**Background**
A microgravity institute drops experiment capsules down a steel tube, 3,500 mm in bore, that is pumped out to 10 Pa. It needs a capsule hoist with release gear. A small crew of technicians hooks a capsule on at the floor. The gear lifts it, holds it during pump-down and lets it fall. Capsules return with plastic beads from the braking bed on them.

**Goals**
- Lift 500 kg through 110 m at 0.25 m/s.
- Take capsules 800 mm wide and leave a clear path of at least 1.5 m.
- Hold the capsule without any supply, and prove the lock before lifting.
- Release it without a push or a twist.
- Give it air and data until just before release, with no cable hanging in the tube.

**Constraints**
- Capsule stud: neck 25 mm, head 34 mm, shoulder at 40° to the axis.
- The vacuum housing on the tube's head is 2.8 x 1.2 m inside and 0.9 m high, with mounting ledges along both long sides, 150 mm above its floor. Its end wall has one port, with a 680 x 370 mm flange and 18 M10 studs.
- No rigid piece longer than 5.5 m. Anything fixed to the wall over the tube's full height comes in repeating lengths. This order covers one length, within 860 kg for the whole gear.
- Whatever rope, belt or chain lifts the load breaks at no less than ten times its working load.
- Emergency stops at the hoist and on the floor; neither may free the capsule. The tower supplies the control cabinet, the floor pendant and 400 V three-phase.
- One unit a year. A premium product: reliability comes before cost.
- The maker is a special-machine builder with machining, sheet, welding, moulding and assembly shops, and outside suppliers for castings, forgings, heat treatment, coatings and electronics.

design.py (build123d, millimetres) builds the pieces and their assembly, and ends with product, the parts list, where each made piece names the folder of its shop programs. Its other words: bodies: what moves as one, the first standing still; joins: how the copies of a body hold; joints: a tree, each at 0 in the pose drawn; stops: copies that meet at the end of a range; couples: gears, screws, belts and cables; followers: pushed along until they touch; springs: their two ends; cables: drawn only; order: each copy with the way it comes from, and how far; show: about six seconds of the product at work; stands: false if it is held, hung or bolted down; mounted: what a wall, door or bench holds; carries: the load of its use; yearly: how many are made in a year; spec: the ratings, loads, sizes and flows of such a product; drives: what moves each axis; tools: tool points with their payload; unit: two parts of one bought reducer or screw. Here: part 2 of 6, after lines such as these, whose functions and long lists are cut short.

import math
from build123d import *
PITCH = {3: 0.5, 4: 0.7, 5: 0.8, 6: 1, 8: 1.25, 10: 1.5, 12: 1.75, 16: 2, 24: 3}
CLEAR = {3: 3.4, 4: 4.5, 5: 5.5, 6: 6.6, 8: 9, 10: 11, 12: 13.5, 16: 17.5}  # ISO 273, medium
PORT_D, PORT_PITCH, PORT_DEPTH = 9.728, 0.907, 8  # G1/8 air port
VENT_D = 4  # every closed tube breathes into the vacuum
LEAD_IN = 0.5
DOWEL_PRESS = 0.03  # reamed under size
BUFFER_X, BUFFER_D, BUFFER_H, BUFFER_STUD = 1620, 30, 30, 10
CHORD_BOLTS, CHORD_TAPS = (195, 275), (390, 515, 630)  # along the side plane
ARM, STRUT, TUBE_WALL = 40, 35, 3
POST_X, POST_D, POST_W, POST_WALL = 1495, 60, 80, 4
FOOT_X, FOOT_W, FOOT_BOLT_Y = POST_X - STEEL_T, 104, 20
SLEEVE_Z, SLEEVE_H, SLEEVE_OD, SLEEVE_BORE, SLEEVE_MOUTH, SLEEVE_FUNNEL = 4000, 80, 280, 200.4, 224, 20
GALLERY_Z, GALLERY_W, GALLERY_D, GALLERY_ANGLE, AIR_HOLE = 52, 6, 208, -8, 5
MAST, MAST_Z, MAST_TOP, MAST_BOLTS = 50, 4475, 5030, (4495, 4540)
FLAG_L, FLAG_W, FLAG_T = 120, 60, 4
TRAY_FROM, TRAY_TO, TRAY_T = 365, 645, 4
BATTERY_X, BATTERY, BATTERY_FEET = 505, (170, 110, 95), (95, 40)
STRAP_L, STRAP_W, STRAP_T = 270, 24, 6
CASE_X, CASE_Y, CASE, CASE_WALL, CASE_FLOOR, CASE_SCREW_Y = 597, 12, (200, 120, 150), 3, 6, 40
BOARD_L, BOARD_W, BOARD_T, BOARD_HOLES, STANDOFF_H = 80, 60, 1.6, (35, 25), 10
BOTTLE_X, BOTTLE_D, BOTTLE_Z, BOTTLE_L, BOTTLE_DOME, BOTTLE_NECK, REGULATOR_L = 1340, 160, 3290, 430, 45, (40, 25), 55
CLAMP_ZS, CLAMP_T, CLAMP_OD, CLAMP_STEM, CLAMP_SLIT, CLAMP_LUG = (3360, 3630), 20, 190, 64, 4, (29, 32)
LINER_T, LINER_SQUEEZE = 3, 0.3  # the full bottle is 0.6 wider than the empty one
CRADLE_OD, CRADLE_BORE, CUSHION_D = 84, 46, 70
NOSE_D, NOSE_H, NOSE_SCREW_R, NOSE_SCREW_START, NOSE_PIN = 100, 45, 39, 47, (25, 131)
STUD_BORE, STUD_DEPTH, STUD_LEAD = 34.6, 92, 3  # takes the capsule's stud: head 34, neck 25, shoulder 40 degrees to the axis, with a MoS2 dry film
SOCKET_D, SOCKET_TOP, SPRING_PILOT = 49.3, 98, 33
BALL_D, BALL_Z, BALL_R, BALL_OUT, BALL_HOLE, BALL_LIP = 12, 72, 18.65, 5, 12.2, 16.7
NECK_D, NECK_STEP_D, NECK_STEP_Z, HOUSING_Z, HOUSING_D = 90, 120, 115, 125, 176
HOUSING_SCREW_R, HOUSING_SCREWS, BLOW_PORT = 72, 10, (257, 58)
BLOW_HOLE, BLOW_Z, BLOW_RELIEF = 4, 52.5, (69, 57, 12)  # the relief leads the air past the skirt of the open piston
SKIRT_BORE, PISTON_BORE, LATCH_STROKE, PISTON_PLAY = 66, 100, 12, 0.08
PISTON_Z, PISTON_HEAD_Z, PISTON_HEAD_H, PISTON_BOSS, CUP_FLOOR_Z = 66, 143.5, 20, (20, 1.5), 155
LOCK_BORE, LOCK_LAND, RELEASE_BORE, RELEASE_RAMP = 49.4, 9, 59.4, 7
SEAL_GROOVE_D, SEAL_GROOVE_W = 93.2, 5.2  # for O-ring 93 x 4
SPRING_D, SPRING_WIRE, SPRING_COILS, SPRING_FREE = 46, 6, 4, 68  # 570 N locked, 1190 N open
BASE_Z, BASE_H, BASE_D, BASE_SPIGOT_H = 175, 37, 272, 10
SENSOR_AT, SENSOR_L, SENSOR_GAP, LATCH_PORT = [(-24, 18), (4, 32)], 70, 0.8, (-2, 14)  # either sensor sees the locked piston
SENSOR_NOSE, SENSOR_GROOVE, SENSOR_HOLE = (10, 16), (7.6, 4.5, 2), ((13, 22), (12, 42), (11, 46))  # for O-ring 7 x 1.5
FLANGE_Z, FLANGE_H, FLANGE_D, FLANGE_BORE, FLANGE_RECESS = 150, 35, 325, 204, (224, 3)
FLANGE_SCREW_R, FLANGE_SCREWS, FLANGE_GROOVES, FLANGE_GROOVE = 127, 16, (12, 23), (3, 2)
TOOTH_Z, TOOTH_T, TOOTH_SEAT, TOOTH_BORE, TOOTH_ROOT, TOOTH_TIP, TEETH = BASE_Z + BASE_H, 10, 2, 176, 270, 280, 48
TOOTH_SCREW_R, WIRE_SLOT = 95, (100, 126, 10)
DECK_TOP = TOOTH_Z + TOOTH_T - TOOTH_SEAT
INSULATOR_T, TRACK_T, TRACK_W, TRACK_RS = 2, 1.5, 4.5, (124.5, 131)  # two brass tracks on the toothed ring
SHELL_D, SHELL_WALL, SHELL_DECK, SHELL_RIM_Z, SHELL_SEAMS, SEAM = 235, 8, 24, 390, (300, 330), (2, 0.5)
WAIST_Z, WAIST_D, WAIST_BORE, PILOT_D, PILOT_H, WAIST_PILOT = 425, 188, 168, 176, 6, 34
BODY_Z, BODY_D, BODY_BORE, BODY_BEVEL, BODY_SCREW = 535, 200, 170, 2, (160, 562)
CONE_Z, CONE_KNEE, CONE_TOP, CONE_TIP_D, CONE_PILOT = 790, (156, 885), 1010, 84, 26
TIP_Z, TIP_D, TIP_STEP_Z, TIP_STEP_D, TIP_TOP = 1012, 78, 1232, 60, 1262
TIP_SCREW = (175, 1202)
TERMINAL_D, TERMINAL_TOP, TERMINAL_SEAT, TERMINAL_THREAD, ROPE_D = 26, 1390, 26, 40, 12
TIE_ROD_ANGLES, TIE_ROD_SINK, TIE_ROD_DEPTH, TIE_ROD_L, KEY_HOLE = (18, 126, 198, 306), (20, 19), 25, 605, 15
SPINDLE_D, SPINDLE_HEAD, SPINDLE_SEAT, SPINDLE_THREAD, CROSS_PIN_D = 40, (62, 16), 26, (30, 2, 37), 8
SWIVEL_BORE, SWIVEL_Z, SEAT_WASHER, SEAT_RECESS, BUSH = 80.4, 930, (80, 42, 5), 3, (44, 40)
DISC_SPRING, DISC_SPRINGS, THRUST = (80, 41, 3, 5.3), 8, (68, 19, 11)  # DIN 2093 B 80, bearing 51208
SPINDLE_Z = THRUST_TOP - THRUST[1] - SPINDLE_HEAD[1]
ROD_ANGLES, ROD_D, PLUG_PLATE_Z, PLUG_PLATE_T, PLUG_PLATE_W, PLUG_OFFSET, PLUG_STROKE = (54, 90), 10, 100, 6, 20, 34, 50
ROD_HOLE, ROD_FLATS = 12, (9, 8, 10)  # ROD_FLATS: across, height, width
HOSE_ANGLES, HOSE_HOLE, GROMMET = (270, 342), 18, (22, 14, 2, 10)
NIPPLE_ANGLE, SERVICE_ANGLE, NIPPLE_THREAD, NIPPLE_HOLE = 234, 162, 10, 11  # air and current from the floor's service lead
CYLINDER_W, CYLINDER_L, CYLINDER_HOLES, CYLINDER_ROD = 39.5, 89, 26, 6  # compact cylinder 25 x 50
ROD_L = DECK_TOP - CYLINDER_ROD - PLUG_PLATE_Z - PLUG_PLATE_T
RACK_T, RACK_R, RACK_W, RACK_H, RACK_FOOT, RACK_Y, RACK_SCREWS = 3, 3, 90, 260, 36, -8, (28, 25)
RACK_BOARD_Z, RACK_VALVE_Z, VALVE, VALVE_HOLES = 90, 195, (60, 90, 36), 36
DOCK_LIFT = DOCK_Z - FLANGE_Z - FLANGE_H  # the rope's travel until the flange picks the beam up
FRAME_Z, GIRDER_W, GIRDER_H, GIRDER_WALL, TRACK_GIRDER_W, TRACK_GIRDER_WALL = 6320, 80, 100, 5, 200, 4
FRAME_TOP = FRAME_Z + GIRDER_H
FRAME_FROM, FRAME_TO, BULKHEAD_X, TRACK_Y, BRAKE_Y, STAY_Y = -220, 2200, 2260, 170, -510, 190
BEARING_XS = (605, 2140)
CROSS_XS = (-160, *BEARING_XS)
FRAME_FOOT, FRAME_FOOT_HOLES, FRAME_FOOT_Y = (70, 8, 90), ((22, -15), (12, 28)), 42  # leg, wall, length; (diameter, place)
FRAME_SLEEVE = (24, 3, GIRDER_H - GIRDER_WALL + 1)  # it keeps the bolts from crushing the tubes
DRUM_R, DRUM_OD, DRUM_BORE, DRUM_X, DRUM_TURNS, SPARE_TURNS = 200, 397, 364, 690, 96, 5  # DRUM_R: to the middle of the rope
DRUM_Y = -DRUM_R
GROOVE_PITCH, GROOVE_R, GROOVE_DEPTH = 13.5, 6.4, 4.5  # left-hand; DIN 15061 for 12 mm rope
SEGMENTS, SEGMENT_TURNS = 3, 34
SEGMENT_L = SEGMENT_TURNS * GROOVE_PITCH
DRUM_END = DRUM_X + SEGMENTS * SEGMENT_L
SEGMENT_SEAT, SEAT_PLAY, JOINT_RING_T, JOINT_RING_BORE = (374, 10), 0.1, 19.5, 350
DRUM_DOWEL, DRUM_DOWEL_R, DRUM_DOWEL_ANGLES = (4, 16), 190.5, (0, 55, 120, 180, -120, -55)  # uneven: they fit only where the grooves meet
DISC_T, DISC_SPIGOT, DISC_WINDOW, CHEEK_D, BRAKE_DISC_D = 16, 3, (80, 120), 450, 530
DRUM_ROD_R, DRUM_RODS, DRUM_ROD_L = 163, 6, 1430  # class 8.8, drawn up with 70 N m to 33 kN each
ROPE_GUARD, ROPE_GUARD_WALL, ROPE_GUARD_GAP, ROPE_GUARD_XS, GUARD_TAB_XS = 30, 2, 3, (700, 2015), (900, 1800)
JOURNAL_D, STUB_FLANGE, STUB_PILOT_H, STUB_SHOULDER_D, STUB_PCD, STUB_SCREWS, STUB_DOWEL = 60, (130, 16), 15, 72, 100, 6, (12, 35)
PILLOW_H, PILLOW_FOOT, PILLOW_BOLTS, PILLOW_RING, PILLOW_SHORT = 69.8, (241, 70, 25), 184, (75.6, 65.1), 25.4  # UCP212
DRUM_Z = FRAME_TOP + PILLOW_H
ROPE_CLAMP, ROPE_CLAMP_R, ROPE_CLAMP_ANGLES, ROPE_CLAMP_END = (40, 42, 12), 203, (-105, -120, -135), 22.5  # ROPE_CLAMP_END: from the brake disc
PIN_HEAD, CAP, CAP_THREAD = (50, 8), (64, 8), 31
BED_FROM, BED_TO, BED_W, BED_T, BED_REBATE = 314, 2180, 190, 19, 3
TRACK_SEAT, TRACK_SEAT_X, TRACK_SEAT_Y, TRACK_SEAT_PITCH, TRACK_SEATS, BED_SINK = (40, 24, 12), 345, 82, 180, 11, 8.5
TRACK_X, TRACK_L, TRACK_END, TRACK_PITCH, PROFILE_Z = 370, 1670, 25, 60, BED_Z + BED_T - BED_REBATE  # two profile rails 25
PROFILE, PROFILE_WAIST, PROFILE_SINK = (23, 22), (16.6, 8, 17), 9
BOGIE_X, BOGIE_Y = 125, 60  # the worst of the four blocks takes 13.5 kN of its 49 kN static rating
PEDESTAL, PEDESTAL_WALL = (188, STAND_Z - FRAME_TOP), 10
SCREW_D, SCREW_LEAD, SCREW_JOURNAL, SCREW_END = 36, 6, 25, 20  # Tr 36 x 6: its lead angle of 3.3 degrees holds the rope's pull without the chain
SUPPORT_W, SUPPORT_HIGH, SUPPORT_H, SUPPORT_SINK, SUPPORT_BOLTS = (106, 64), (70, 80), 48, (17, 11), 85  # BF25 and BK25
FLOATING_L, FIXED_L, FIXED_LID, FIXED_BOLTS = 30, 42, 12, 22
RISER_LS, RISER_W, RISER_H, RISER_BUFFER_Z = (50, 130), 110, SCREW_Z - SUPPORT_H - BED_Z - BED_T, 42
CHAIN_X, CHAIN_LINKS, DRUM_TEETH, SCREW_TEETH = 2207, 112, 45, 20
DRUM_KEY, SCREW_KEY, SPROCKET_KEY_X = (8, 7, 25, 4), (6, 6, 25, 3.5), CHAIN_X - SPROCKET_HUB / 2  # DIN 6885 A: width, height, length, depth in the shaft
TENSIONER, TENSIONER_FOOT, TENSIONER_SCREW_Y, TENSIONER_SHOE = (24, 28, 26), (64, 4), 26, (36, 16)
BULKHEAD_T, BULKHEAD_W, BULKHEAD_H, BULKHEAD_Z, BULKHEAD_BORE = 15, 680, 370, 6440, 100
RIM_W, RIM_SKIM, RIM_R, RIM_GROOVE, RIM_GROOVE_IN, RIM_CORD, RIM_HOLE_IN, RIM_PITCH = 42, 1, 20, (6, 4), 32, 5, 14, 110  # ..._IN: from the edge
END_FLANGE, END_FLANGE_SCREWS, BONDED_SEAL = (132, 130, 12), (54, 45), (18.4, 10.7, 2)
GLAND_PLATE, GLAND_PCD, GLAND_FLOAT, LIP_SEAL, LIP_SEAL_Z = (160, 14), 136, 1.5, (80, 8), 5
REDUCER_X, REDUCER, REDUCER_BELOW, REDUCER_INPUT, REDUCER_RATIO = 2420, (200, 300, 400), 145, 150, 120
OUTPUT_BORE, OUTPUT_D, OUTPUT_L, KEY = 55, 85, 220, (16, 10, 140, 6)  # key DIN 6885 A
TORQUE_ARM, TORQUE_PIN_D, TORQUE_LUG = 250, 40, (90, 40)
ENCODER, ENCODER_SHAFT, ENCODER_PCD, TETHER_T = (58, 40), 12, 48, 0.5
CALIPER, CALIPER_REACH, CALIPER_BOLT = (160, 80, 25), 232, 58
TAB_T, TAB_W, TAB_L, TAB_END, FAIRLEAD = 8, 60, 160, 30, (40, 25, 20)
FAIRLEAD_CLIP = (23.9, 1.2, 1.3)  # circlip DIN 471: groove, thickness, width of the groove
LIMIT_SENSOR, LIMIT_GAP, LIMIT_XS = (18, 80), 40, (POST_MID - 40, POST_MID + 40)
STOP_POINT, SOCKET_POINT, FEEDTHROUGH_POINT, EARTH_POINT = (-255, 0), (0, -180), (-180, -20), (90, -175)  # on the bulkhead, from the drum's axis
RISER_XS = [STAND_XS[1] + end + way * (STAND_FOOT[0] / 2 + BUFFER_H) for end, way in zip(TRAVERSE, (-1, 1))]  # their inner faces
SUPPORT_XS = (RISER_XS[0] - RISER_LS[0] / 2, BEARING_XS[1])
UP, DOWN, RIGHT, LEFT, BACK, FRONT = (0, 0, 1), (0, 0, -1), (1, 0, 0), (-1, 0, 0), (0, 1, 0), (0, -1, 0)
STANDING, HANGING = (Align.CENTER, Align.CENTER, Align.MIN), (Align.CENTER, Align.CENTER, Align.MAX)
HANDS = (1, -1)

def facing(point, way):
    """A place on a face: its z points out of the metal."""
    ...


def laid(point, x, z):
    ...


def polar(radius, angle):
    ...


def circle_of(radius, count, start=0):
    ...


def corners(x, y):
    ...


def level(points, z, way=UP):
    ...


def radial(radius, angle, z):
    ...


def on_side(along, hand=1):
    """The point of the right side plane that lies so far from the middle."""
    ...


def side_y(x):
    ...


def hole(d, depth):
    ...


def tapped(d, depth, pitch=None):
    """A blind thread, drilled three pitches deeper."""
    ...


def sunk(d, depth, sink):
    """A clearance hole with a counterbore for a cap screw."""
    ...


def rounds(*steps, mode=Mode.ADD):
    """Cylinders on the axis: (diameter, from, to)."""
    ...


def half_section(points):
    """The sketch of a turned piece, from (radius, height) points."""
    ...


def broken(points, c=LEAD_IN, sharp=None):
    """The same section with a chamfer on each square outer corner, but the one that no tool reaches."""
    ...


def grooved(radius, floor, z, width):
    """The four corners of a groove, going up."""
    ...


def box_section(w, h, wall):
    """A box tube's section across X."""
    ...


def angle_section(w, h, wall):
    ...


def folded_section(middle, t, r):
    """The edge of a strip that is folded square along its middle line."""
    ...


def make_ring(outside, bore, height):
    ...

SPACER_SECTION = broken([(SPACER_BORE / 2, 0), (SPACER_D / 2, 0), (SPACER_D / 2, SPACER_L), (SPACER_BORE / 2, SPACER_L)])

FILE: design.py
def make_roller_spacer():
    with BuildPart() as spacer:
        revolve(half_section(SPACER_SECTION), Axis.Z)
    return spacer.part


def make_mast():
    """Only the right post has one; it rises into the vacuum housing."""
    with BuildPart() as mast:
        extrude(box_section(MAST, MAST, TUBE_WALL), amount=MAST_TOP - MAST_Z)
        with Locations(*level([(z - MAST_Z, 0) for z in MAST_BOLTS], MAST / 2)):
            sunk(8, MAST, TUBE_WALL)
    return mast.part


def make_flag():
    """Two sensors under the winch measure how far away it is."""
    with BuildPart() as flag:
        with BuildSketch():
            RectangleRounded(FLAG_L, FLAG_W, 5)
        extrude(amount=FLAG_T)
    return flag.part


# ---- Equipment on the beam
TRAY_POINTS = [on_side(along, hand) for hand in HANDS for along in CHORD_TAPS[::2]]
STRAP_XS = [on_side(along)[0] for along in CHORD_TAPS[1:]]


def make_battery_tray():
    with BuildPart() as tray:
        with BuildSketch() as outline:
            Polygon(*[(x - BATTERY_X, hand * (side_y(x) + 12)) for x, hand in ((TRAY_FROM, -1), (TRAY_TO, -1), (TRAY_TO, 1), (TRAY_FROM, 1))], align=None)
            fillet(outline.vertices(), 4)
        extrude(amount=TRAY_T)
        with Locations(*level([(x - BATTERY_X, y) for x, y in TRAY_POINTS], TRAY_T)):
            hole(CLEAR[4], TRAY_T)
        with Locations(*level(corners(*BATTERY_FEET), TRAY_T)):
            hole(4, TRAY_T)
    return tray.part


def make_case_strap():
    """It has the holes of both places."""
    with BuildPart() as strap:
        with BuildSketch():
            RectangleRounded(STRAP_W, STRAP_L, 4)
        extrude(amount=STRAP_T)
        with Locations(*level([(0, on_side(along, hand)[1]) for along in CHORD_TAPS[1:] for hand in HANDS], STRAP_T)):
            hole(CLEAR[4], STRAP_T)
        with Locations(*level([(0, CASE_Y + hand * CASE_SCREW_Y) for hand in HANDS], STRAP_T)):
            hole(5, STRAP_T)
    return strap.part


CLAMP_SCREW_X = -BOTTLE_D / 2 - CLAMP_LUG[0] + 8


def stem_taps():
    """For the two screws from the post."""
    with Locations(*[facing((POST_X - BOTTLE_X, hand * FOOT_BOLT_Y, CLAMP_T / 2), RIGHT) for hand in HANDS]):
        tapped(6, 22)


def make_bottle_clamp():
    """A slit collar on a stem. It only steadies the bottle, through a rubber liner."""
    with BuildPart() as clamp:
        with BuildSketch():
            Circle(CLAMP_OD / 2)
            Rectangle(POST_X - BOTTLE_X, CLAMP_STEM, align=(Align.MIN, Align.CENTER))
            Rectangle(BOTTLE_D / 2 + CLAMP_LUG[0], CLAMP_LUG[1], align=(Align.MAX, Align.CENTER))
            Circle(BOTTLE_D / 2 + LINER_T - LINER_SQUEEZE, mode=Mode.SUBTRACT)
            Rectangle(BOTTLE_D, CLAMP_SLIT, align=(Align.MAX, Align.CENTER), mode=Mode.SUBTRACT)
        extrude(amount=CLAMP_T)
        stem_taps()
        for way, d in ((FRONT, CLEAR[6]), (BACK, 6)):
            with Locations(facing((CLAMP_SCREW_X, way[1] * CLAMP_LUG[1] / 2, CLAMP_T / 2), way)):
                hole(d, CLAMP_LUG[1] / 2)
    return clamp.part


def make_bottle_cradle():
    """The bottle stands on it by its shoulder. It is closed round the neck, above the regulator, so the bottle can't leave it."""
    with BuildPart() as cradle:
        with BuildSketch():
            Circle(CRADLE_OD / 2)
            Rectangle(POST_X - BOTTLE_X, CLAMP_STEM, align=(Align.MIN, Align.CENTER))
            Circle(CRADLE_BORE / 2, mode=Mode.SUBTRACT)
        extrude(amount=CLAMP_T)
        stem_taps()
    return cradle.part


def make_bottle_cushion():
    return make_ring(CUSHION_D, BOTTLE_NECK[0] + 1, LINER_T)


def make_node_board():
    """One in the beam's case and one in the head: sensor inputs, valve outputs and the bus."""
    with BuildPart() as board:
        with BuildSketch():
            RectangleRounded(BOARD_L, BOARD_W, 3)
            with Locations(*corners(*BOARD_HOLES)):
                Circle(1.6, mode=Mode.SUBTRACT)
        extrude(amount=BOARD_T)
    return board.part


# ---- Release head. Latch: the spring holds the piston's land over six balls; air pushes it down and lets them out.
# Balls, ball holes, land and ramp have a bonded MoS2 film, which lasts in the vacuum and under the blow-out: friction 0.1, and the balls would stick above 0.47
NOSE_POINTS = circle_of(NOSE_SCREW_R, 6, NOSE_SCREW_START)
HOUSING_POINTS = circle_of(HOUSING_SCREW_R, HOUSING_SCREWS)
FLANGE_POINTS = circle_of(FLANGE_SCREW_R, FLANGE_SCREWS)
TOOTH_POINTS = circle_of(TOOTH_SCREW_R, FLANGE_SCREWS)
TIE_ROD_POINTS, ROD_POINTS, HOSE_POINTS = ([polar(HOUSING_SCREW_R, angle) for angle in angles] for angles in (TIE_ROD_ANGLES, ROD_ANGLES, HOSE_ANGLES))
NIPPLE_POINT, SERVICE_POINT = polar(HOUSING_SCREW_R, NIPPLE_ANGLE), polar(HOUSING_SCREW_R, SERVICE_ANGLE)
CYLINDER_AT = Pos(*ROD_POINTS[0], DECK_TOP) * Rot(0, 0, ROD_ANGLES[0] + 45)
CYLINDER_POINTS = [tuple((CYLINDER_AT * Pos(hand * CYLINDER_HOLES / 2, hand * CYLINDER_HOLES / 2)).position)[:2] for hand in HANDS]
RACK_POINTS = [(hand * RACK_SCREWS[0], RACK_Y - RACK_SCREWS[1]) for hand in HANDS]
BALL_ANGLES = range(0, 360, 60)
NOSE_SPIGOT = SKIRT_BORE / 2 - 0.02
NOSE_SECTION = broken([(STUD_BORE / 2 + STUD_LEAD, 0), (NOSE_D / 2, 0), (NOSE_D / 2, NOSE_H), (NOSE_SPIGOT, NOSE_H), (NOSE_SPIGOT, NOSE_H + 5), (SOCKET_D / 2, NOSE_H + 5),
                       (SOCKET_D / 2, SOCKET_TOP), (SPRING_PILOT / 2, SOCKET_TOP), (SPRING_PILOT / 2, SOCKET_TOP + 6), (5, SOCKET_TOP + 6), (5, STUD_DEPTH),
                       (STUD_BORE / 2, STUD_DEPTH), (STUD_BORE / 2, STUD_LEAD)], 1, sharp=(5, STUD_DEPTH))


def make_nose():
    with BuildPart() as nose:
        revolve(half_section(NOSE_SECTION), Axis.Z)
        with Locations(*level(NOSE_POINTS, 0, DOWN)):
            sunk(6, NOSE_H, 7)
        with Locations(facing((*polar(*NOSE_PIN), 0), DOWN)):
            hole(4.5, 10)  # clocks the capsule
        with Locations(*[radial(SOCKET_D / 2, angle + 30, BLOW_Z) for angle in BALL_ANGLES[::2]]):
            hole(BLOW_HOLE, SOCKET_D / 2)
        with Locations(*[radial(SOCKET_D / 2, angle, BALL_Z) for angle in BALL_ANGLES]):
            hole(BALL_HOLE, SOCKET_D / 2 - BALL_LIP)
        with Locations(*[radial(BALL_LIP, angle, BALL_Z) for angle in BALL_ANGLES]):
            Cone(0, BALL_HOLE / 2, 0.3 * BALL_HOLE, align=HANGING, mode=Mode.SUBTRACT)  # the drill's point leaves a lip that keeps the ball in
    return nose.part


CHAMBER_Z, HOUSING_H = PISTON_HEAD_Z - LATCH_STROKE - NOSE_H, BASE_Z - NOSE_H
HOUSING_SECTION = broken([(SKIRT_BORE / 2, 0), (NECK_D / 2, 0), (NECK_D / 2, NECK_STEP_Z - NOSE_H), (NECK_STEP_D / 2, NECK_STEP_Z - NOSE_H), (NECK_STEP_D / 2, HOUSING_Z - NOSE_H),
                          (HOUSING_D / 2, HOUSING_Z - NOSE_H), (HOUSING_D / 2, HOUSING_H), (PISTON_BORE / 2 + 1, HOUSING_H), (PISTON_BORE / 2, HOUSING_H - 2),
                          (PISTON_BORE / 2, CHAMBER_Z), (SKIRT_BORE / 2, CHAMBER_Z), *grooved(SKIRT_BORE / 2, BLOW_RELIEF[0] / 2, BLOW_RELIEF[1] - NOSE_H, BLOW_RELIEF[2])[::-1]])


def make_latch_housing():
    """It guides the second of the plug's rods; the cylinder's rod passes clear."""
    with BuildPart() as housing:
        revolve(half_section(HOUSING_SECTION), Axis.Z)
        with Locations(*level(NOSE_POINTS, 0, DOWN)):
            tapped(6, 14)
        with Locations(*level(HOUSING_POINTS, HOUSING_Z - NOSE_H, DOWN)):
            sunk(8, BASE_Z - HOUSING_Z, 9)
        for d, points in ((ROD_HOLE, ROD_POINTS[:1]), (ROD_D + 0.2, ROD_POINTS[1:]), (HOSE_HOLE, HOSE_POINTS), (KEY_HOLE, TIE_ROD_POINTS), (NIPPLE_HOLE, [NIPPLE_POINT, SERVICE_POINT])):
            with Locations(*level(points, HOUSING_Z - NOSE_H, DOWN)):
                hole(d, BASE_Z - HOUSING_Z)
        with Locations(*level([NIPPLE_POINT, SERVICE_POINT], HOUSING_Z - NOSE_H, DOWN)):
            hole(12, NIPPLE_THREAD + 2)
        with Locations(radial(NECK_D / 2, BLOW_PORT[0], BLOW_PORT[1] - NOSE_H)):
            hole(PORT_D, (NECK_D - SKIRT_BORE) / 2 + 1)  # air blows the braking beads out of the socket
    return housing.part


PISTON_R, SKIRT_R, CROWN_Z = (PISTON_BORE - PISTON_PLAY) / 2, (SKIRT_BORE - PISTON_PLAY) / 2, PISTON_HEAD_Z - PISTON_Z
CROWN_TOP, PISTON_SEAL_Z = CROWN_Z + PISTON_HEAD_H, CROWN_Z + PISTON_HEAD_H / 2
PISTON_SECTION = broken([(LOCK_BORE / 2, 0), (SKIRT_R, 0), (SKIRT_R, CROWN_Z), (PISTON_R, CROWN_Z), *grooved(PISTON_R, SEAL_GROOVE_D / 2, PISTON_SEAL_Z, SEAL_GROOVE_W), (PISTON_R, CROWN_TOP),
                         (PISTON_BOSS[0] / 2, CROWN_TOP), (PISTON_BOSS[0] / 2, CROWN_TOP + PISTON_BOSS[1]), (0, CROWN_TOP + PISTON_BOSS[1]), (0, CUP_FLOOR_Z - PISTON_Z),
                         (LOCK_BORE / 2, CUP_FLOOR_Z - PISTON_Z), (LOCK_BORE / 2, 4 * LOCK_LAND), (RELEASE_BORE / 2, 4 * LOCK_LAND - RELEASE_RAMP),
                         (RELEASE_BORE / 2, LOCK_LAND + RELEASE_RAMP), (LOCK_BORE / 2, LOCK_LAND)], 0.3)


def make_piston():
    with BuildPart() as piston:
        revolve(half_section(PISTON_SECTION), Axis.Z)
        with Locations(radial(SKIRT_R, 0, CROWN_Z - 3)):
            hole(VENT_D, SKIRT_R - LOCK_BORE / 2 + 1)  # vents the room under the crown
    return piston.part


def make_latch_spring():
    return make_ring(SPRING_D, SPRING_D - 2 * SPRING_WIRE, CUP_FLOOR_Z - SOCKET_TOP)


BASE_SPIGOT_R, BASE_TOP = PISTON_BORE / 2 - 0.02, DECK_TOP - BASE_Z
BASE_SECTION = broken([(0, -BASE_SPIGOT_H), (BASE_SPIGOT_R, -BASE_SPIGOT_H), *grooved(BASE_SPIGOT_R, SEAL_GROOVE_D / 2, -BASE_SPIGOT_H / 2, SEAL_GROOVE_W), (BASE_SPIGOT_R, 0),
                       (BASE_D / 2, 0), (BASE_D / 2, BASE_H), (TOOTH_BORE / 2 - 0.2, BASE_H), (TOOTH_BORE / 2 - 0.2, BASE_TOP), (0, BASE_TOP)])


def make_base_disc():
    """The latch's end wall. The capsule's weight goes from here through four tie rods to the cone."""
    with BuildPart() as base:
        revolve(half_section(BASE_SECTION), Axis.Z)
        with Locations(*level(HOUSING_POINTS, 0, DOWN)):
            tapped(8, 16)
        with Locations(*level(FLANGE_POINTS, 0, DOWN)):
            tapped(6, 14)
        for d, points in ((CLEAR[5], TOOTH_POINTS), (CLEAR[10], TIE_ROD_POINTS), (ROD_HOLE, ROD_POINTS), (HOSE_HOLE, HOSE_POINTS), (NIPPLE_HOLE, [NIPPLE_POINT, SERVICE_POINT])):
            with Locations(*level(points, 0, DOWN)):
                hole(d, BASE_TOP)
        with Locations(*level(TIE_ROD_POINTS, 0, DOWN)):
            hole(*TIE_ROD_SINK)
        with Locations(*level(SENSOR_AT, BASE_TOP)):
            for d, depth in (*SENSOR_HOLE, (SENSOR_NOSE[0], BASE_TOP + BASE_SPIGOT_H)):
                hole(d, depth)
        with Locations((*LATCH_PORT, BASE_TOP)):
            tapped(PORT_D, PORT_DEPTH, PORT_PITCH)
            hole(7, BASE_TOP + BASE_SPIGOT_H)
        with Locations(*level(CYLINDER_POINTS, BASE_TOP)):
            tapped(4, 13)
        with Locations(*level(RACK_POINTS, BASE_TOP)):
            tapped(6, 11)
    return base.part


FLANGE_RIM = [point for z in FLANGE_GROOVES for point in grooved(FLANGE_D / 2, FLANGE_D / 2 - FLANGE_GROOVE[1], z, FLANGE_GROOVE[0])]
FLANGE_SECTION = broken([(FLANGE_RECESS[0] / 2, 0), (FLANGE_D / 2, 0), *FLANGE_RIM, (FLANGE_D / 2, FLANGE_H), (BASE_D / 2 + 0.05, FLANGE_H), (BASE_D / 2 + 0.05, BASE_Z - FLANGE_Z),
                         (FLANGE_BORE / 2, BASE_Z - FLANGE_Z), (FLANGE_BORE / 2, FLANGE_RECESS[1]), (FLANGE_RECESS[0] / 2, FLANGE_RECESS[1])], 1)


def make_flange():
    with BuildPart() as flange:
        revolve(half_section(FLANGE_SECTION), Axis.Z)
        with Locations(*level(FLANGE_POINTS, 0, DOWN)):
            sunk(6, BASE_Z - FLANGE_Z, 7)
    return flange.part


def make_toothed_ring():
    """It centres the shell, and carries the two tracks."""
    step = 360 / TEETH
    with BuildPart() as ring:
        with BuildSketch():
            Polygon(*[polar(d / 2, step * (k + part)) for k in range(TEETH) for d, part in ((TOOTH_TIP, -0.2), (TOOTH_TIP, 0.2), (TOOTH_ROOT, 0.3), (TOOTH_ROOT, 0.7))], align=None)
            Circle(TOOTH_BORE / 2, mode=Mode.SUBTRACT)
            with Locations((-(WIRE_SLOT[0] + WIRE_SLOT[1]) / 2, 0)):
                SlotOverall(WIRE_SLOT[1] - WIRE_SLOT[0], WIRE_SLOT[2], mode=Mode.SUBTRACT)
        extrude(amount=TOOTH_T)
        with Locations((0, 0, TOOTH_T)):
            hole(SHELL_D + 0.2, TOOTH_SEAT)
        with Locations(*level(TOOTH_POINTS, TOOTH_T)):
            hole(5, TOOTH_T)
    return ring.part


def make_insulator():
    with BuildPart() as ring:
        with BuildSketch():
            Circle(TOOTH_ROOT / 2)
            Circle(SHELL_D / 2 + 0.3, mode=Mode.SUBTRACT)
            with Locations((-WIRE_SLOT[1], 0)):
                SlotOverall(12, 8, mode=Mode.SUBTRACT)  # the leads are soldered on from below
        extrude(amount=INSULATOR_T)
    return ring.part


def make_inner_track():
    return make_ring(2 * TRACK_RS[0] + TRACK_W, 2 * TRACK_RS[0] - TRACK_W, TRACK_T)


def make_outer_track():
    return make_ring(2 * TRACK_RS[1] + TRACK_W, 2 * TRACK_RS[1] - TRACK_W, TRACK_T)


SHELL_H, WAIST_H, BODY_H, PILOT_R = WAIST_Z - DECK_TOP, BODY_Z - WAIST_Z, CONE_Z - BODY_Z, PILOT_D / 2 - 0.05
SHELL_RIM = SHELL_RIM_Z - DECK_TOP  # above it a cone leads the shell past the contact guard
SHELL_SIDE = [point for z in SHELL_SEAMS for point in grooved(SHELL_D / 2, SHELL_D / 2 - SEAM[1], z - DECK_TOP, SEAM[0])]
SHELL_SECTION = broken([(SHELL_D / 2 - SHELL_WALL, 0), (SHELL_D / 2, 0), *SHELL_SIDE, (SHELL_D / 2, SHELL_RIM), (WAIST_D / 2 + 1, SHELL_H), (PILOT_D / 2, SHELL_H),
                        (PILOT_D / 2, SHELL_H - SHELL_DECK), (SHELL_D / 2 - SHELL_WALL, SHELL_RIM - 4)])
WAIST_SECTION = broken([(WAIST_BORE / 2, -PILOT_H), (PILOT_R, -PILOT_H), (PILOT_R, 0), (WAIST_D / 2, 0), (WAIST_D / 2, WAIST_H), (PILOT_R, WAIST_H), (PILOT_R, WAIST_H + WAIST_PILOT),
                        (WAIST_BORE / 2, WAIST_H + WAIST_PILOT)])
BODY_SECTION = broken([(PILOT_D / 2, 0), (BODY_D / 2 - BODY_BEVEL, 0), (BODY_D / 2, BODY_BEVEL), (BODY_D / 2, BODY_H), (PILOT_D / 2, BODY_H), (PILOT_D / 2, BODY_H - CONE_PILOT - 1),
                       (BODY_BORE / 2, BODY_H - CONE_PILOT - 1), (BODY_BORE / 2, WAIST_PILOT + 1), (PILOT_D / 2, WAIST_PILOT + 1)])
BODY_PORT, PORT_SINK = (72, SLEEVE_Z + GALLERY_Z - DOCK_LIFT), 11  # it lies in the sleeve's gallery when docked
CONE_H = CONE_TOP - CONE_Z
CONE_SECTION = broken([(SWIVEL_BORE / 2, -CONE_PILOT), (PILOT_R, -CONE_PILOT), (PILOT_R, 0), (BODY_D / 2, 0), (BODY_D / 2, 4), (CONE_KNEE[0] / 2, CONE_KNEE[1] - CONE_Z), (CONE_TIP_D / 2, CONE_H),
                       (BUSH[0] / 2, CONE_H), (BUSH[0] / 2, SWIVEL_Z - CONE_Z), (SWIVEL_BORE / 2, SWIVEL_Z - CONE_Z)])


def make_shell():
    with BuildPart() as shell:
        revolve(half_section(SHELL_SECTION), Axis.Z)
    return shell.part


def make_waist():
    with BuildPart() as waist:
        revolve(half_section(WAIST_SECTION), Axis.Z)
    return waist.part


def make_body():
    with BuildPart() as body:
        revolve(half_section(BODY_SECTION), Axis.Z)
        with Locations(radial(BODY_D / 2, BODY_PORT[0], BODY_PORT[1] - BODY_Z)):
            hole(PORT_D, (BODY_D - BODY_BORE) / 2 + 1)
            Cone(0, PORT_SINK / 2, PORT_SINK / 2, align=HANGING, mode=Mode.SUBTRACT)
        with Locations(radial(BODY_D / 2, BODY_SCREW[0], BODY_SCREW[1] - BODY_Z)):
            hole(6, (BODY_D - PILOT_D) / 2 + 1)  # a set screw keeps it from turning on the waist
    return body.part


def make_cone():
    """It houses the swivel, and leads the head into the sleeve."""
    with BuildPart() as cone:
        revolve(half_section(CONE_SECTION), Axis.Z)
        with Locations(*level(TIE_ROD_POINTS, -CONE_PILOT, DOWN)):
            tapped(10, TIE_ROD_DEPTH + 2)
    return cone.part


SHANK_R, THRUST_SEAT_R, SHANK_TOP = SPINDLE_D / 2 - 0.01, SPINDLE_D / 2 + 0.01, TIP_Z + SPINDLE_SEAT - SPINDLE_Z
CROSS_PIN_Z, TIP_H = TIP_Z + SPINDLE_SEAT / 2, TIP_TOP - TIP_Z
SPINDLE_SECTION = broken([(0, 0), (SPINDLE_HEAD[0] / 2, 0), (SPINDLE_HEAD[0] / 2, SPINDLE_HEAD[1]), (THRUST_SEAT_R, SPINDLE_HEAD[1]), (THRUST_SEAT_R, SPINDLE_HEAD[1] + THRUST[2]),
                          (SHANK_R, SPINDLE_HEAD[1] + THRUST[2] + 1), (SHANK_R, SHANK_TOP), (SPINDLE_THREAD[0] / 2 - 1.5, SHANK_TOP), (SPINDLE_THREAD[0] / 2 - 1.5, SHANK_TOP + 5), (SPINDLE_THREAD[0] / 2, SHANK_TOP + 5),
                          (SPINDLE_THREAD[0] / 2, SHANK_TOP + SPINDLE_THREAD[2]), (0, SHANK_TOP + SPINDLE_THREAD[2])], 1)
TIP_THREADS = (SPINDLE_SEAT + SPINDLE_THREAD[2] + 4, TIP_H - TERMINAL_SEAT - TERMINAL_THREAD - 4)  # where the two threads end
TIP_CORES = (SPINDLE_THREAD[0] / 2 - SPINDLE_THREAD[1] / 2, (24 - PITCH[24]) / 2)
TIP_SECTION = broken([(SPINDLE_D / 2 + 0.02, 0), (TIP_D / 2, 0), (TIP_D / 2, TIP_STEP_Z - TIP_Z - 6), (TIP_D / 2 - 6, TIP_STEP_Z - TIP_Z), (TIP_STEP_D / 2, TIP_STEP_Z - TIP_Z),
                      (TIP_STEP_D / 2, TIP_H), (TERMINAL_D / 2 + 0.1, TIP_H), (TERMINAL_D / 2 + 0.1, TIP_H - TERMINAL_SEAT), (TIP_CORES[1], TIP_H - TERMINAL_SEAT),
                      (TIP_CORES[1], TIP_H / 2), (TIP_CORES[0], TIP_H / 2), (TIP_CORES[0], SPINDLE_SEAT), (SPINDLE_D / 2 + 0.02, SPINDLE_SEAT)], 1, sharp=(TIP_CORES[1], TIP_H / 2))
TIP_SET_SCREWS = [(TIP_STEP_D, TERMINAL_D, 90, TIP_TOP - TERMINAL_SEAT / 2), (TIP_D, 24, *TIP_SCREW)]  # outside, what it bears on, angle, height


def make_spindle():
    with BuildPart() as spindle:
        revolve(half_section(SPINDLE_SECTION), Axis.Z)
        with Locations(radial(SHANK_R, 0, CROSS_PIN_Z - SPINDLE_Z)):
            hole(CROSS_PIN_D, SPINDLE_D)  # the fitter reams it in line with the tightened sleeve
    return spindle.part


def make_tip_sleeve():
    """It joins the rope's terminal to the swivel spindle."""
    with BuildPart() as tip:
        revolve(half_section(TIP_SECTION), Axis.Z)
        with Locations(facing((0, 0, 0), DOWN)):
            hole(SPINDLE_THREAD[0], TIP_THREADS[0])
        with Locations((0, 0, TIP_H)):
            hole(24, TIP_H - TIP_THREADS[1])
        with Locations(radial(TIP_D / 2, 0, CROSS_PIN_Z - TIP_Z)):
            hole(CROSS_PIN_D - DOWEL_PRESS, TIP_D)
        for outside, _, angle, z in TIP_SET_SCREWS:
            with Locations(radial(outside / 2, angle, z - TIP_Z)):
                hole(8, outside / 2)
    return tip.part


SEAT_SECTION = broken([(THRUST[0] / 2 + 0.05, -SEAT_RECESS), (SEAT_WASHER[0] / 2, -SEAT_RECESS), (SEAT_WASHER[0] / 2, SEAT_WASHER[2]), (SEAT_WASHER[1] / 2, SEAT_WASHER[2]),
                       (SEAT_WASHER[1] / 2, 0), (THRUST[0] / 2 + 0.05, 0)])


def make_spring_seat():
    """One at each end of the disc springs; the lower one centres the thrust bearing."""
    with BuildPart() as seat:
        revolve(half_section(SEAT_SECTION), Axis.Z)
    return seat.part


ROD_SPAN = math.dist(*ROD_POINTS)
PLUG_PLATE_AT = Plane((*ROD_POINTS[0], PLUG_PLATE_Z), x_dir=Vector(ROD_POINTS[0]) - Vector(ROD_POINTS[1]), z_dir=UP).location


def make_plug_plate():
    with BuildPart() as plate:
        with BuildSketch():
            with Locations(((PLUG_OFFSET - ROD_SPAN) / 2 + 1, 0)):
                RectangleRounded(PLUG_OFFSET + ROD_SPAN + PLUG_PLATE_W + 2, PLUG_PLATE_W, 3)
            Circle(CLEAR[6] / 2, mode=Mode.SUBTRACT)
            with Locations((3 - ROD_SPAN, 0)):
                SlotOverall(CLEAR[6] + 7, CLEAR[6], mode=Mode.SUBTRACT)
        extrude(amount=PLUG_PLATE_T)
        with Locations((PLUG_OFFSET, 0, PLUG_PLATE_T)):
            hole(12, PLUG_PLATE_T)
    return plate.part


def make_plug_rod():
    with BuildPart() as rod:
        Cylinder(ROD_D / 2, ROD_L, align=STANDING)
        with Locations(facing((0, 0, 0), DOWN), (0, 0, ROD_L)):
            tapped(6, 12)
        across, z, wide = ROD_FLATS
        with Locations(*[radial(across / 2, angle, z) for angle in (0, 180)]):
            Box(wide, wide, ROD_D, align=STANDING, mode=Mode.SUBTRACT)
    return rod.part


RACK_FOLD = [(RACK_T / 2, RACK_FOOT), (RACK_T / 2, RACK_T / 2), (RACK_H, RACK_T / 2)]
RACK_BOARD_POINTS = [(RACK_BOARD_Z + x, y) for x, y in corners(*BOARD_HOLES)]
RACK_VALVE_POINTS = [(RACK_VALVE_Z + hand * VALVE_HOLES, 0) for hand in HANDS]


def make_rack():
    """It carries the head's board on one face and its valves on the other."""
    with BuildPart() as rack:
        extrude(folded_section(RACK_FOLD, RACK_T, RACK_R), amount=RACK_W / 2, both=True)
        for d, points in ((3, RACK_BOARD_POINTS), (CLEAR[4], RACK_VALVE_POINTS)):
            with Locations(*level(points, RACK_T)):
                hole(d, RACK_T)
        with Locations(*[facing((RACK_T, hand * RACK_SCREWS[0], RACK_SCREWS[1]), RIGHT) for hand in HANDS]):
            hole(CLEAR[6], RACK_T)
    return rack.part


# ---- Winch frame
GIRDER_Z = FRAME_Z + GIRDER_H / 2
GIRDER_L, CROSS_L = FRAME_TO - FRAME_FROM, TRACK_Y - BRAKE_Y - (TRACK_GIRDER_W + GIRDER_W) / 2
STAY_X = CROSS_XS[-1] + GIRDER_W / 2
STAY_L = BULKHEAD_X - END_FLANGE[2] - STAY_X
CALIPER_X = DRUM_END + DISC_T / 2
CALIPER_XS = [CALIPER_X + hand * CALIPER_BOLT for hand in HANDS]
TENSIONER_POINTS = [(0, hand * TENSIONER_SCREW_Y) for hand in HANDS]
ROPE_GUARD_Y = DRUM_Y - DRUM_R - ROPE_D / 2 - ROPE_GUARD_GAP - ROPE_GUARD / 2


def sleeved_holes(xs):
    """A bolt passes the top wall, and its sleeve the bottom one."""
    with Locations(*level([(x, 0) for x in xs], -GIRDER_H / 2, DOWN)):
        hole(CLEAR[16], GIRDER_H)
        hole(FRAME_SLEEVE[0] + 0.5, GIRDER_WALL)


def make_frame_sleeve():
    outside, wall, length = FRAME_SLEEVE
    return make_ring(outside, outside - 2 * wall, length)


def make_track_girder():
    """Its closed section takes the twist of the overhung sheaves."""
    with BuildPart() as girder:
        extrude(box_section(TRACK_GIRDER_W, GIRDER_H, TRACK_GIRDER_WALL), amount=GIRDER_L)
    return girder.part


def make_brake_girder():
    with BuildPart() as girder:
        extrude(box_section(GIRDER_W, GIRDER_H, GIRDER_WALL), amount=GIRDER_L)
        sleeved_holes([x - FRAME_FROM for x in CALIPER_XS])
    return girder.part


def make_frame_foot():
    """An M16 bolt holds it to the head of the tube, with room to bring the rope over the dock. The thread takes an eye bolt, and then a levelling screw."""
    leg, wall, length = FRAME_FOOT
    with BuildPart() as foot:
        extrude(angle_section(leg, leg, wall), amount=length / 2, both=True)
        for d, x in FRAME_FOOT_HOLES:
            with Locations((x, FRAME_FOOT_Y, wall)):
                hole(d, wall)
    return foot.part


def make_stay():
    """Two of them hold the bulkhead, well inside its rim; one also carries the chain's tensioner."""
    with BuildPart() as stay:
        extrude(box_section(GIRDER_W, GIRDER_H, GIRDER_WALL), amount=STAY_L)
        with Locations(*level([(CHAIN_X - STAY_X, y) for _, y in TENSIONER_POINTS], GIRDER_H / 2)):
            hole(5, GIRDER_WALL)
    return stay.part


def make_rope_guard():
    """It stands so close that a slack turn can't leave its groove."""
    with BuildPart() as guard:
        extrude(box_section(ROPE_GUARD, ROPE_GUARD, ROPE_GUARD_WALL), amount=ROPE_GUARD_XS[1] - ROPE_GUARD_XS[0])
    return guard.part


def make_guard_tab():
    """Its origin lies on the brake girder."""
    reach, top = ROPE_GUARD_Y - ROPE_GUARD / 2 - BRAKE_Y, DRUM_Z - FRAME_TOP + ROPE_GUARD / 2
    with BuildPart() as tab:
        with BuildSketch():
            Polygon((-TAB_W / 2, 0), (TAB_W / 2, 0), (reach, top - ROPE_GUARD), (reach, top), (reach - ROPE_GUARD, top), align=None)
        extrude(amount=TAB_T)
    return tab.part

def make_cross_member():
    with BuildPart() as member:
        extrude(box_section(GIRDER_W, GIRDER_H, GIRDER_WALL), amount=CROSS_L / 2, both=True)
        sleeved_holes([hand * PILLOW_BOLTS / 2 for hand in HANDS])
        with Locations(*[facing((hand * ENCODER_PCD / 2, GIRDER_W / 2, GIRDER_H / 4), BACK) for hand in HANDS]):
            hole(5, GIRDER_WALL)
    return member.part


def make_girder_flange():
    with BuildPart() as flange:
        with BuildSketch():
            RectangleRounded(*END_FLANGE[:2], 6)
        extrude(amount=END_FLANGE[2])
        with Locations(*level(corners(*END_FLANGE_SCREWS), END_FLANGE[2])):
            hole(10, END_FLANGE[2])
    return flange.part


def make_track_seat():
    with BuildPart() as seat:
        Box(*TRACK_SEAT, align=STANDING)
        with Locations((0, 0, TRACK_SEAT[2])):
            hole(8, TRACK_SEAT[2])
    return seat.part


# Points of the level-wind: x is the product's, y is counted from the lead screw
SEAT_POINTS = [(TRACK_SEAT_X + k * TRACK_SEAT_PITCH, hand * TRACK_SEAT_Y) for k in range(TRACK_SEATS) for hand in HANDS]
TRACK_XS = range(TRACK_X + TRACK_END, TRACK_X + TRACK_L, TRACK_PITCH)
TRACK_POINTS = [(x, hand * BOGIE_Y) for hand in HANDS for x in TRACK_XS]
SUPPORT_BOLT_POINTS = ([(0, hand * SUPPORT_BOLTS / 2) for hand in HANDS], corners(FIXED_BOLTS / 2, SUPPORT_BOLTS / 2))
SUPPORT_POINTS = [[(middle + x, y) for x, y in points] for middle, points in zip(SUPPORT_XS, SUPPORT_BOLT_POINTS)]
BED_LAND = 2 * BOGIE_Y - PROFILE[0]


def make_track_bed():
    """One milled datum for both rails and both bearings of the lead screw. It is shimmed flat on the welded frame; the rails lie against its land."""
    with BuildPart() as bed:
        with Locations((BED_FROM, 0, 0)):
            Box(BED_TO - BED_FROM, BED_W, BED_T - BED_REBATE, align=(Align.MIN, Align.CENTER, Align.MIN))
            Box(BED_TO - BED_FROM, BED_LAND, BED_T, align=(Align.MIN, Align.CENTER, Align.MIN))
        with Locations(*level(SEAT_POINTS, BED_T - BED_REBATE)):
            sunk(8, BED_T, BED_SINK)
        with Locations(*level(TRACK_POINTS, BED_T - BED_REBATE)):
            hole(6, BED_T)
        with Locations(*level(SUPPORT_POINTS[0] + SUPPORT_POINTS[1], BED_T)):
            hole(10, BED_T)
    return bed.part


def make_riser(k):
    """It lifts a bearing of the lead screw, and carries the stand's end buffer on the face at its origin."""
    with BuildPart() as riser:
        Box(RISER_LS[k], RISER_W, RISER_H, align=(Align.MIN, Align.CENTER, Align.MIN))
        with Locations(*level([(abs(x - RISER_XS[k]), y) for x, y in SUPPORT_POINTS[k]], RISER_H)):
            hole(CLEAR[10], RISER_H)
        with Locations(facing((0, 0, RISER_BUFFER_Z), LEFT)):
            tapped(8, BUFFER_STUD + 3)
    return riser.part


def make_floating_riser():
    return make_riser(0)


def make_fixed_riser():
    return make_riser(1)


def make_pedestal():
    """Two of them carry the fixed stand."""
    with BuildPart() as pedestal:
        extrude(box_section(PEDESTAL[1], PEDESTAL[1], PEDESTAL_WALL), amount=PEDESTAL[0] / 2, both=True)
        with Locations(*level([(hand * BOGIE_Y, 0) for hand in HANDS], PEDESTAL[1] / 2)):
            hole(10, PEDESTAL_WALL)
    return pedestal.part


GLAND_POINTS = circle_of(GLAND_PCD / 2, 6)
BULKHEAD_POINTS = [(hand * STAY_Y + dy, GIRDER_Z - DRUM_Z + dz) for hand in HANDS for dy, dz in corners(*END_FLANGE_SCREWS)]
RIM_MIDDLE, RIM_HOLE_X, RIM_HOLE_Y = BULKHEAD_Z - DRUM_Z, BULKHEAD_W / 2 - RIM_HOLE_IN, BULKHEAD_H / 2 - RIM_HOLE_IN
RIM_POINTS = [(x, RIM_MIDDLE + y) for x, y in (*corners(RIM_HOLE_X, RIM_HOLE_Y), *corners(RIM_HOLE_X, RIM_PITCH / 2), *[(k * RIM_PITCH, hand * RIM_HOLE_Y) for k in range(-2, 3) for hand in HANDS])]
STOP_SCREWS = [(STOP_POINT[0] + hand * 20, STOP_POINT[1] + hand * 27) for hand in HANDS]
SOCKET_SCREWS = [(SOCKET_POINT[0] + hand * 52, SOCKET_POINT[1]) for hand in HANDS]


def rim_line(inset):
    """Width, height and corner radius of a line that runs round the bulkhead so far from its edge."""
    return BULKHEAD_W - 2 * inset, BULKHEAD_H - 2 * inset, RIM_R + RIM_W - inset


def make_bulkhead():
    """It closes the shaft's port in the tower's vacuum housing: 18 M10 studs draw its milled rim and a cord seal onto the port's flange. Its origin lies on the drum's axis."""
    with BuildPart() as wall:
        with BuildSketch():
            with Locations((0, RIM_MIDDLE)):
                RectangleRounded(BULKHEAD_W, BULKHEAD_H, RIM_R)
            Circle(BULKHEAD_BORE / 2, mode=Mode.SUBTRACT)
            with Locations((TORQUE_ARM, 0)):
                Circle(TORQUE_PIN_D / 2 + 0.2, mode=Mode.SUBTRACT)
        extrude(amount=BULKHEAD_T)
        for outside, inside, depth in ((-RIM_W, RIM_W, RIM_SKIM), (RIM_GROOVE_IN - RIM_GROOVE[0] / 2, RIM_GROOVE_IN + RIM_GROOVE[0] / 2, RIM_SKIM + RIM_GROOVE[1])):
            with BuildSketch():
                with Locations((0, RIM_MIDDLE)):
                    RectangleRounded(*rim_line(outside))
                    RectangleRounded(*rim_line(inside), mode=Mode.SUBTRACT)
            extrude(amount=depth, mode=Mode.SUBTRACT)
        with Locations(*level(GLAND_POINTS + SOCKET_SCREWS + [EARTH_POINT], BULKHEAD_T)):
            tapped(6, 9)
        with Locations(*level(STOP_SCREWS, BULKHEAD_T)):
            tapped(4, 9)
        with Locations(*level(BULKHEAD_POINTS + RIM_POINTS, BULKHEAD_T)):
            hole(CLEAR[10], BULKHEAD_T)
        with Locations((*FEEDTHROUGH_POINT, BULKHEAD_T)):
            hole(24, BULKHEAD_T)
    return wall.part


def make_rim_seal():
    """It is stretched onto the inner wall of its groove, and the port's flange squeezes it 20%."""
    wide, high, radius = rim_line(RIM_GROOVE_IN + (RIM_GROOVE[0] - RIM_CORD) / 2 + 0.02)
    with BuildPart() as seal:
        with BuildSketch(Plane.YZ):
            with Locations((high / 2, 0)):
                Circle(RIM_CORD / 2)
        with BuildLine():
            FilletPolyline((0, high / 2), (wide / 2, high / 2), (wide / 2, -high / 2), (0, -high / 2), radius=radius)
        sweep()
        mirror(about=Plane.YZ)
    return seal.part


LUG_Z = REDUCER_X - REDUCER[0] / 2 - BULKHEAD_X
TORQUE_PIN_L = LUG_Z + TORQUE_LUG[1] - 1
TORQUE_PIN_SECTION = broken([(0, 0), (TORQUE_PIN_D / 2, 0), (TORQUE_PIN_D / 2, BULKHEAD_T), (PIN_HEAD[0] / 2, BULKHEAD_T), (PIN_HEAD[0] / 2, LUG_Z), (TORQUE_PIN_D / 2 - 0.05, LUG_Z),
                             (TORQUE_PIN_D / 2 - 0.05, TORQUE_PIN_L), (0, TORQUE_PIN_L)], 1)


def make_torque_pin():
    with BuildPart() as pin:
        revolve(half_section(TORQUE_PIN_SECTION), Axis.Z)
        with Locations((0, 0, TORQUE_PIN_L)):
            tapped(16, CAP_THREAD)
    return pin.part


def make_tab(bore):
    """It reaches from under the track girder to the tube's middle plane."""
    with BuildPart() as tab:
        with BuildSketch():
            with Locations((0, -TAB_END)):
                RectangleRounded(TAB_W, TAB_L, 6, align=(Align.CENTER, Align.MIN))
        extrude(amount=TAB_T)
        with Locations((0, 0, TAB_T)):
            hole(bore, TAB_T)
    return tab.part


def make_fairlead_tab():
    return make_tab(FAIRLEAD[1] + 0.3)


def make_sensor_tab():
    return make_tab(LIMIT_SENSOR[0])


CLIP_Z = -TAB_T - 0.3 - FAIRLEAD_CLIP[2]
FAIRLEAD_SECTION = [(ROPE_D / 2 + 4, -FAIRLEAD[2]), (FAIRLEAD[1] / 2 - 1, -FAIRLEAD[2]), (FAIRLEAD[1] / 2, 2 - FAIRLEAD[2]),
                    *grooved(FAIRLEAD[1] / 2, FAIRLEAD_CLIP[0] / 2, CLIP_Z + FAIRLEAD_CLIP[2] / 2, FAIRLEAD_CLIP[2]), (FAIRLEAD[1] / 2, 0), (FAIRLEAD[0] / 2, 0),
                    (FAIRLEAD[0] / 2, 7), (FAIRLEAD[0] / 2 - 1, 8), (ROPE_D / 2 + 4, 8), (ROPE_D / 2 + 1, 2), (ROPE_D / 2 + 1, 6 - FAIRLEAD[2])]


def make_fairlead():
    with BuildPart() as bush:
        revolve(half_section(FAIRLEAD_SECTION), Axis.Z)
    return bush.part


# ---- Drum: three grooved lengths that suit the lathe, centred by rings, clocked by dowels and drawn together by tie rods
# At each joint the dowels carry 4 kN m and the rods' friction 3.8 kN m more; the drive's peak is 2.7 kN m
SEGMENT_SECTION = [(SEGMENT_SEAT[0] / 2 + LEAD_IN, 0), (DRUM_OD / 2, 0), (DRUM_OD / 2, SEGMENT_L), (SEGMENT_SEAT[0] / 2 + LEAD_IN, SEGMENT_L), (SEGMENT_SEAT[0] / 2, SEGMENT_L - LEAD_IN),
                   (SEGMENT_SEAT[0] / 2, SEGMENT_L - SEGMENT_SEAT[1]), (DRUM_BORE / 2, SEGMENT_L - SEGMENT_SEAT[1]), (DRUM_BORE / 2, SEGMENT_SEAT[1]),
                   (SEGMENT_SEAT[0] / 2, SEGMENT_SEAT[1]), (SEGMENT_SEAT[0] / 2, LEAD_IN)]
DRUM_GROOVE_MID, SPIGOT_R, DISC_H = DRUM_OD / 2 - GROOVE_DEPTH + GROOVE_R, (SEGMENT_SEAT[0] - SEAT_PLAY) / 2, DISC_T + DISC_SPIGOT
DRUM_ROD_POINTS = circle_of(DRUM_ROD_R, DRUM_RODS, 30)
DRUM_DOWEL_POINTS, DRUM_DOWEL_DEPTH = [polar(DRUM_DOWEL_R, angle) for angle in DRUM_DOWEL_ANGLES], DRUM_DOWEL[1] / 2 + 1
STUB_POINTS, STUB_DOWEL_POINTS, STUB_BORE = circle_of(STUB_PCD / 2, STUB_SCREWS), circle_of(STUB_PCD / 2, 3, 30), JOURNAL_D + 0.04


def clamp_places(radius, z):
    return [laid((*polar(radius, angle), z), (*polar(1, angle + 90), 0), (*polar(1, angle), 0)) for angle in ROPE_CLAMP_ANGLES]


def make_drum_segment(anchor=False):
    with BuildSketch(Plane.XZ) as groove:
        with Locations((DRUM_GROOVE_MID, 0)):
            Circle(GROOVE_R)
        Rectangle(DRUM_OD + 0.6, GROOVE_PITCH, mode=Mode.INTERSECT)
    turn = sweep(groove.sketch, Helix(GROOVE_PITCH, GROOVE_PITCH, DRUM_GROOVE_MID, lefthand=True), is_frenet=True)
    with BuildPart() as segment:
        revolve(half_section(SEGMENT_SECTION).rotate(Axis.Z, 90), Axis.Z)
        with Locations(*level(DRUM_DOWEL_POINTS, 0, DOWN)):
            hole(DRUM_DOWEL[0] - DOWEL_PRESS, DRUM_DOWEL_DEPTH)
        with Locations(*level(DRUM_DOWEL_POINTS, SEGMENT_L)):
            hole(DRUM_DOWEL[0] + 0.03, DRUM_DOWEL_DEPTH)
        if anchor:
            with Locations(*clamp_places(DRUM_OD / 2, SEGMENT_L - ROPE_CLAMP_END)):
                hole(10, (DRUM_OD - DRUM_BORE) / 2 + 1)
        with Locations(*[(0, 0, k * GROOVE_PITCH) for k in range(-1, SEGMENT_TURNS + 1)]):
            add(turn, mode=Mode.SUBTRACT, clean=False)
    return segment.part


def make_anchor_segment():
    """The last length has the threads for the rope's clamps."""
    return make_drum_segment(anchor=True)


JOINT_RING_SECTION = broken([(JOINT_RING_BORE / 2, 0), (SPIGOT_R, 0), (SPIGOT_R, JOINT_RING_T), (JOINT_RING_BORE / 2, JOINT_RING_T)], 1)


def make_joint_ring():
    with BuildPart() as ring:
        revolve(half_section(JOINT_RING_SECTION), Axis.Z)
    return ring.part


def make_drum_disc(outside, *holes):
    """Its ground back carries the stub, and its spigot centres it in the drum. Windows lighten it and vent the drum. holes: (diameter, points, from, depth)"""
    with BuildPart() as disc:
        rounds((outside, 0, DISC_T), (2 * SPIGOT_R, 0, DISC_H))
        for d, points in ((STUB_BORE, [(0, 0)]), (CLEAR[12], STUB_POINTS), (DISC_WINDOW[0], circle_of(DISC_WINDOW[1], DRUM_RODS))):
            with Locations(*level(points, DISC_H)):
                hole(d, DISC_H)
        for d, points, z, depth in holes:
            with Locations(*level(points, z)):
                hole(d, depth)
    return disc.part


def make_drum_cheek():
    return make_drum_disc(CHEEK_D, (CLEAR[12], DRUM_ROD_POINTS, DISC_H, DISC_H))


def make_brake_disc():
    """Three dowels, reamed in one jig with the stub's flange, bring it the drive's torque. Nothing is welded to it, and both faces of its track are machined."""
    return make_drum_disc(BRAKE_DISC_D, (12, DRUM_ROD_POINTS, DISC_H, DISC_H), (STUB_DOWEL[0] + 0.03, [(x, -y) for x, y in STUB_DOWEL_POINTS], DISC_H, DISC_H),
                          (DRUM_DOWEL[0] - DOWEL_PRESS, DRUM_DOWEL_POINTS, DISC_T, DRUM_DOWEL_DEPTH))


ROPE_VEE = DRUM_R + ROPE_D / math.sqrt(2) - ROPE_CLAMP_R


def make_rope_clamp():
    """Three of them press the rope's last two turns into the drum, behind two dead turns; the groove under their screws stays empty."""
    with BuildPart() as clamp:
        Box(*ROPE_CLAMP, align=STANDING)
        with BuildSketch(Plane.YZ):
            with GridLocations(2 * GROOVE_PITCH, 1, 2, 1):
                RegularPolygon(ROPE_VEE, 4)
        extrude(amount=ROPE_CLAMP[0], both=True, mode=Mode.SUBTRACT)
        with Locations((0, 0, ROPE_CLAMP[2])):
            hole(CLEAR[10], ROPE_CLAMP[2])
    return clamp.part


def stub_section(shoulder, steps):
    """From the pilot in the drum's disc outward; steps: (diameter, where it ends)."""
    points, start = [(0, -STUB_PILOT_H), (JOURNAL_D / 2, -STUB_PILOT_H), (JOURNAL_D / 2, 0)], 0
    for d, end in (STUB_FLANGE, (STUB_SHOULDER_D, shoulder), *steps):
        points, start = points + [(d / 2, start), (d / 2, end)], end
    return broken(points + [(0, start)], 1)


IDLE_X, DRIVE_X = DRUM_X - DISC_T, DRUM_END + DISC_T
TETHER_X = BEARING_XS[0] - GIRDER_W / 2
OUTPUT_X = REDUCER_X - OUTPUT_L / 2
DRIVE_STUB_L, OUTPUT_SEAT = OUTPUT_X + OUTPUT_L - 2 - DRIVE_X, OUTPUT_BORE - 0.04
IDLE_STUB_SECTION = stub_section(IDLE_X - BEARING_XS[0] - PILLOW_RING[1] + PILLOW_SHORT, [(JOURNAL_D, IDLE_X - TETHER_X - 8), (ENCODER_SHAFT, IDLE_X - TETHER_X + 30)])
DRIVE_STUB_SECTION = stub_section(BEARING_XS[1] - PILLOW_SHORT - DRIVE_X, [(JOURNAL_D, OUTPUT_X - DRIVE_X), (OUTPUT_SEAT, DRIVE_STUB_L)])
KEY_SEAT, DRUM_KEY_SEAT, SCREW_KEY_SEAT = (Plane((d / 2 - key[3], 0, z), x_dir=UP, z_dir=RIGHT) for d, key, z in (
    (OUTPUT_BORE, KEY, REDUCER_X - DRIVE_X), (JOURNAL_D, DRUM_KEY, SPROCKET_KEY_X - DRIVE_X), (SCREW_END, SCREW_KEY, SPROCKET_KEY_X)))


def make_idle_stub():
    with BuildPart() as stub:
        revolve(half_section(IDLE_STUB_SECTION), Axis.Z)
        with Locations(*level(STUB_POINTS, 0, DOWN)):
            hole(12, STUB_FLANGE[1])
    return stub.part


def make_drive_stub():
    with BuildPart() as stub:
        revolve(half_section(DRIVE_STUB_SECTION), Axis.Z)
        for d, points in ((12, STUB_POINTS), (STUB_DOWEL[0] - DOWEL_PRESS, STUB_DOWEL_POINTS)):
            with Locations(*level(points, 0, DOWN)):
                hole(d, STUB_FLANGE[1])
        with Locations((0, 0, DRIVE_STUB_L)):
            tapped(16, CAP_THREAD)
        for seat, (wide, high, long, _) in ((KEY_SEAT, KEY), (DRUM_KEY_SEAT, DRUM_KEY)):
            with BuildSketch(seat):
                SlotOverall(long, wide)
            extrude(amount=high, mode=Mode.SUBTRACT)
    return stub.part


GLAND_H = GLAND_PLATE[1]
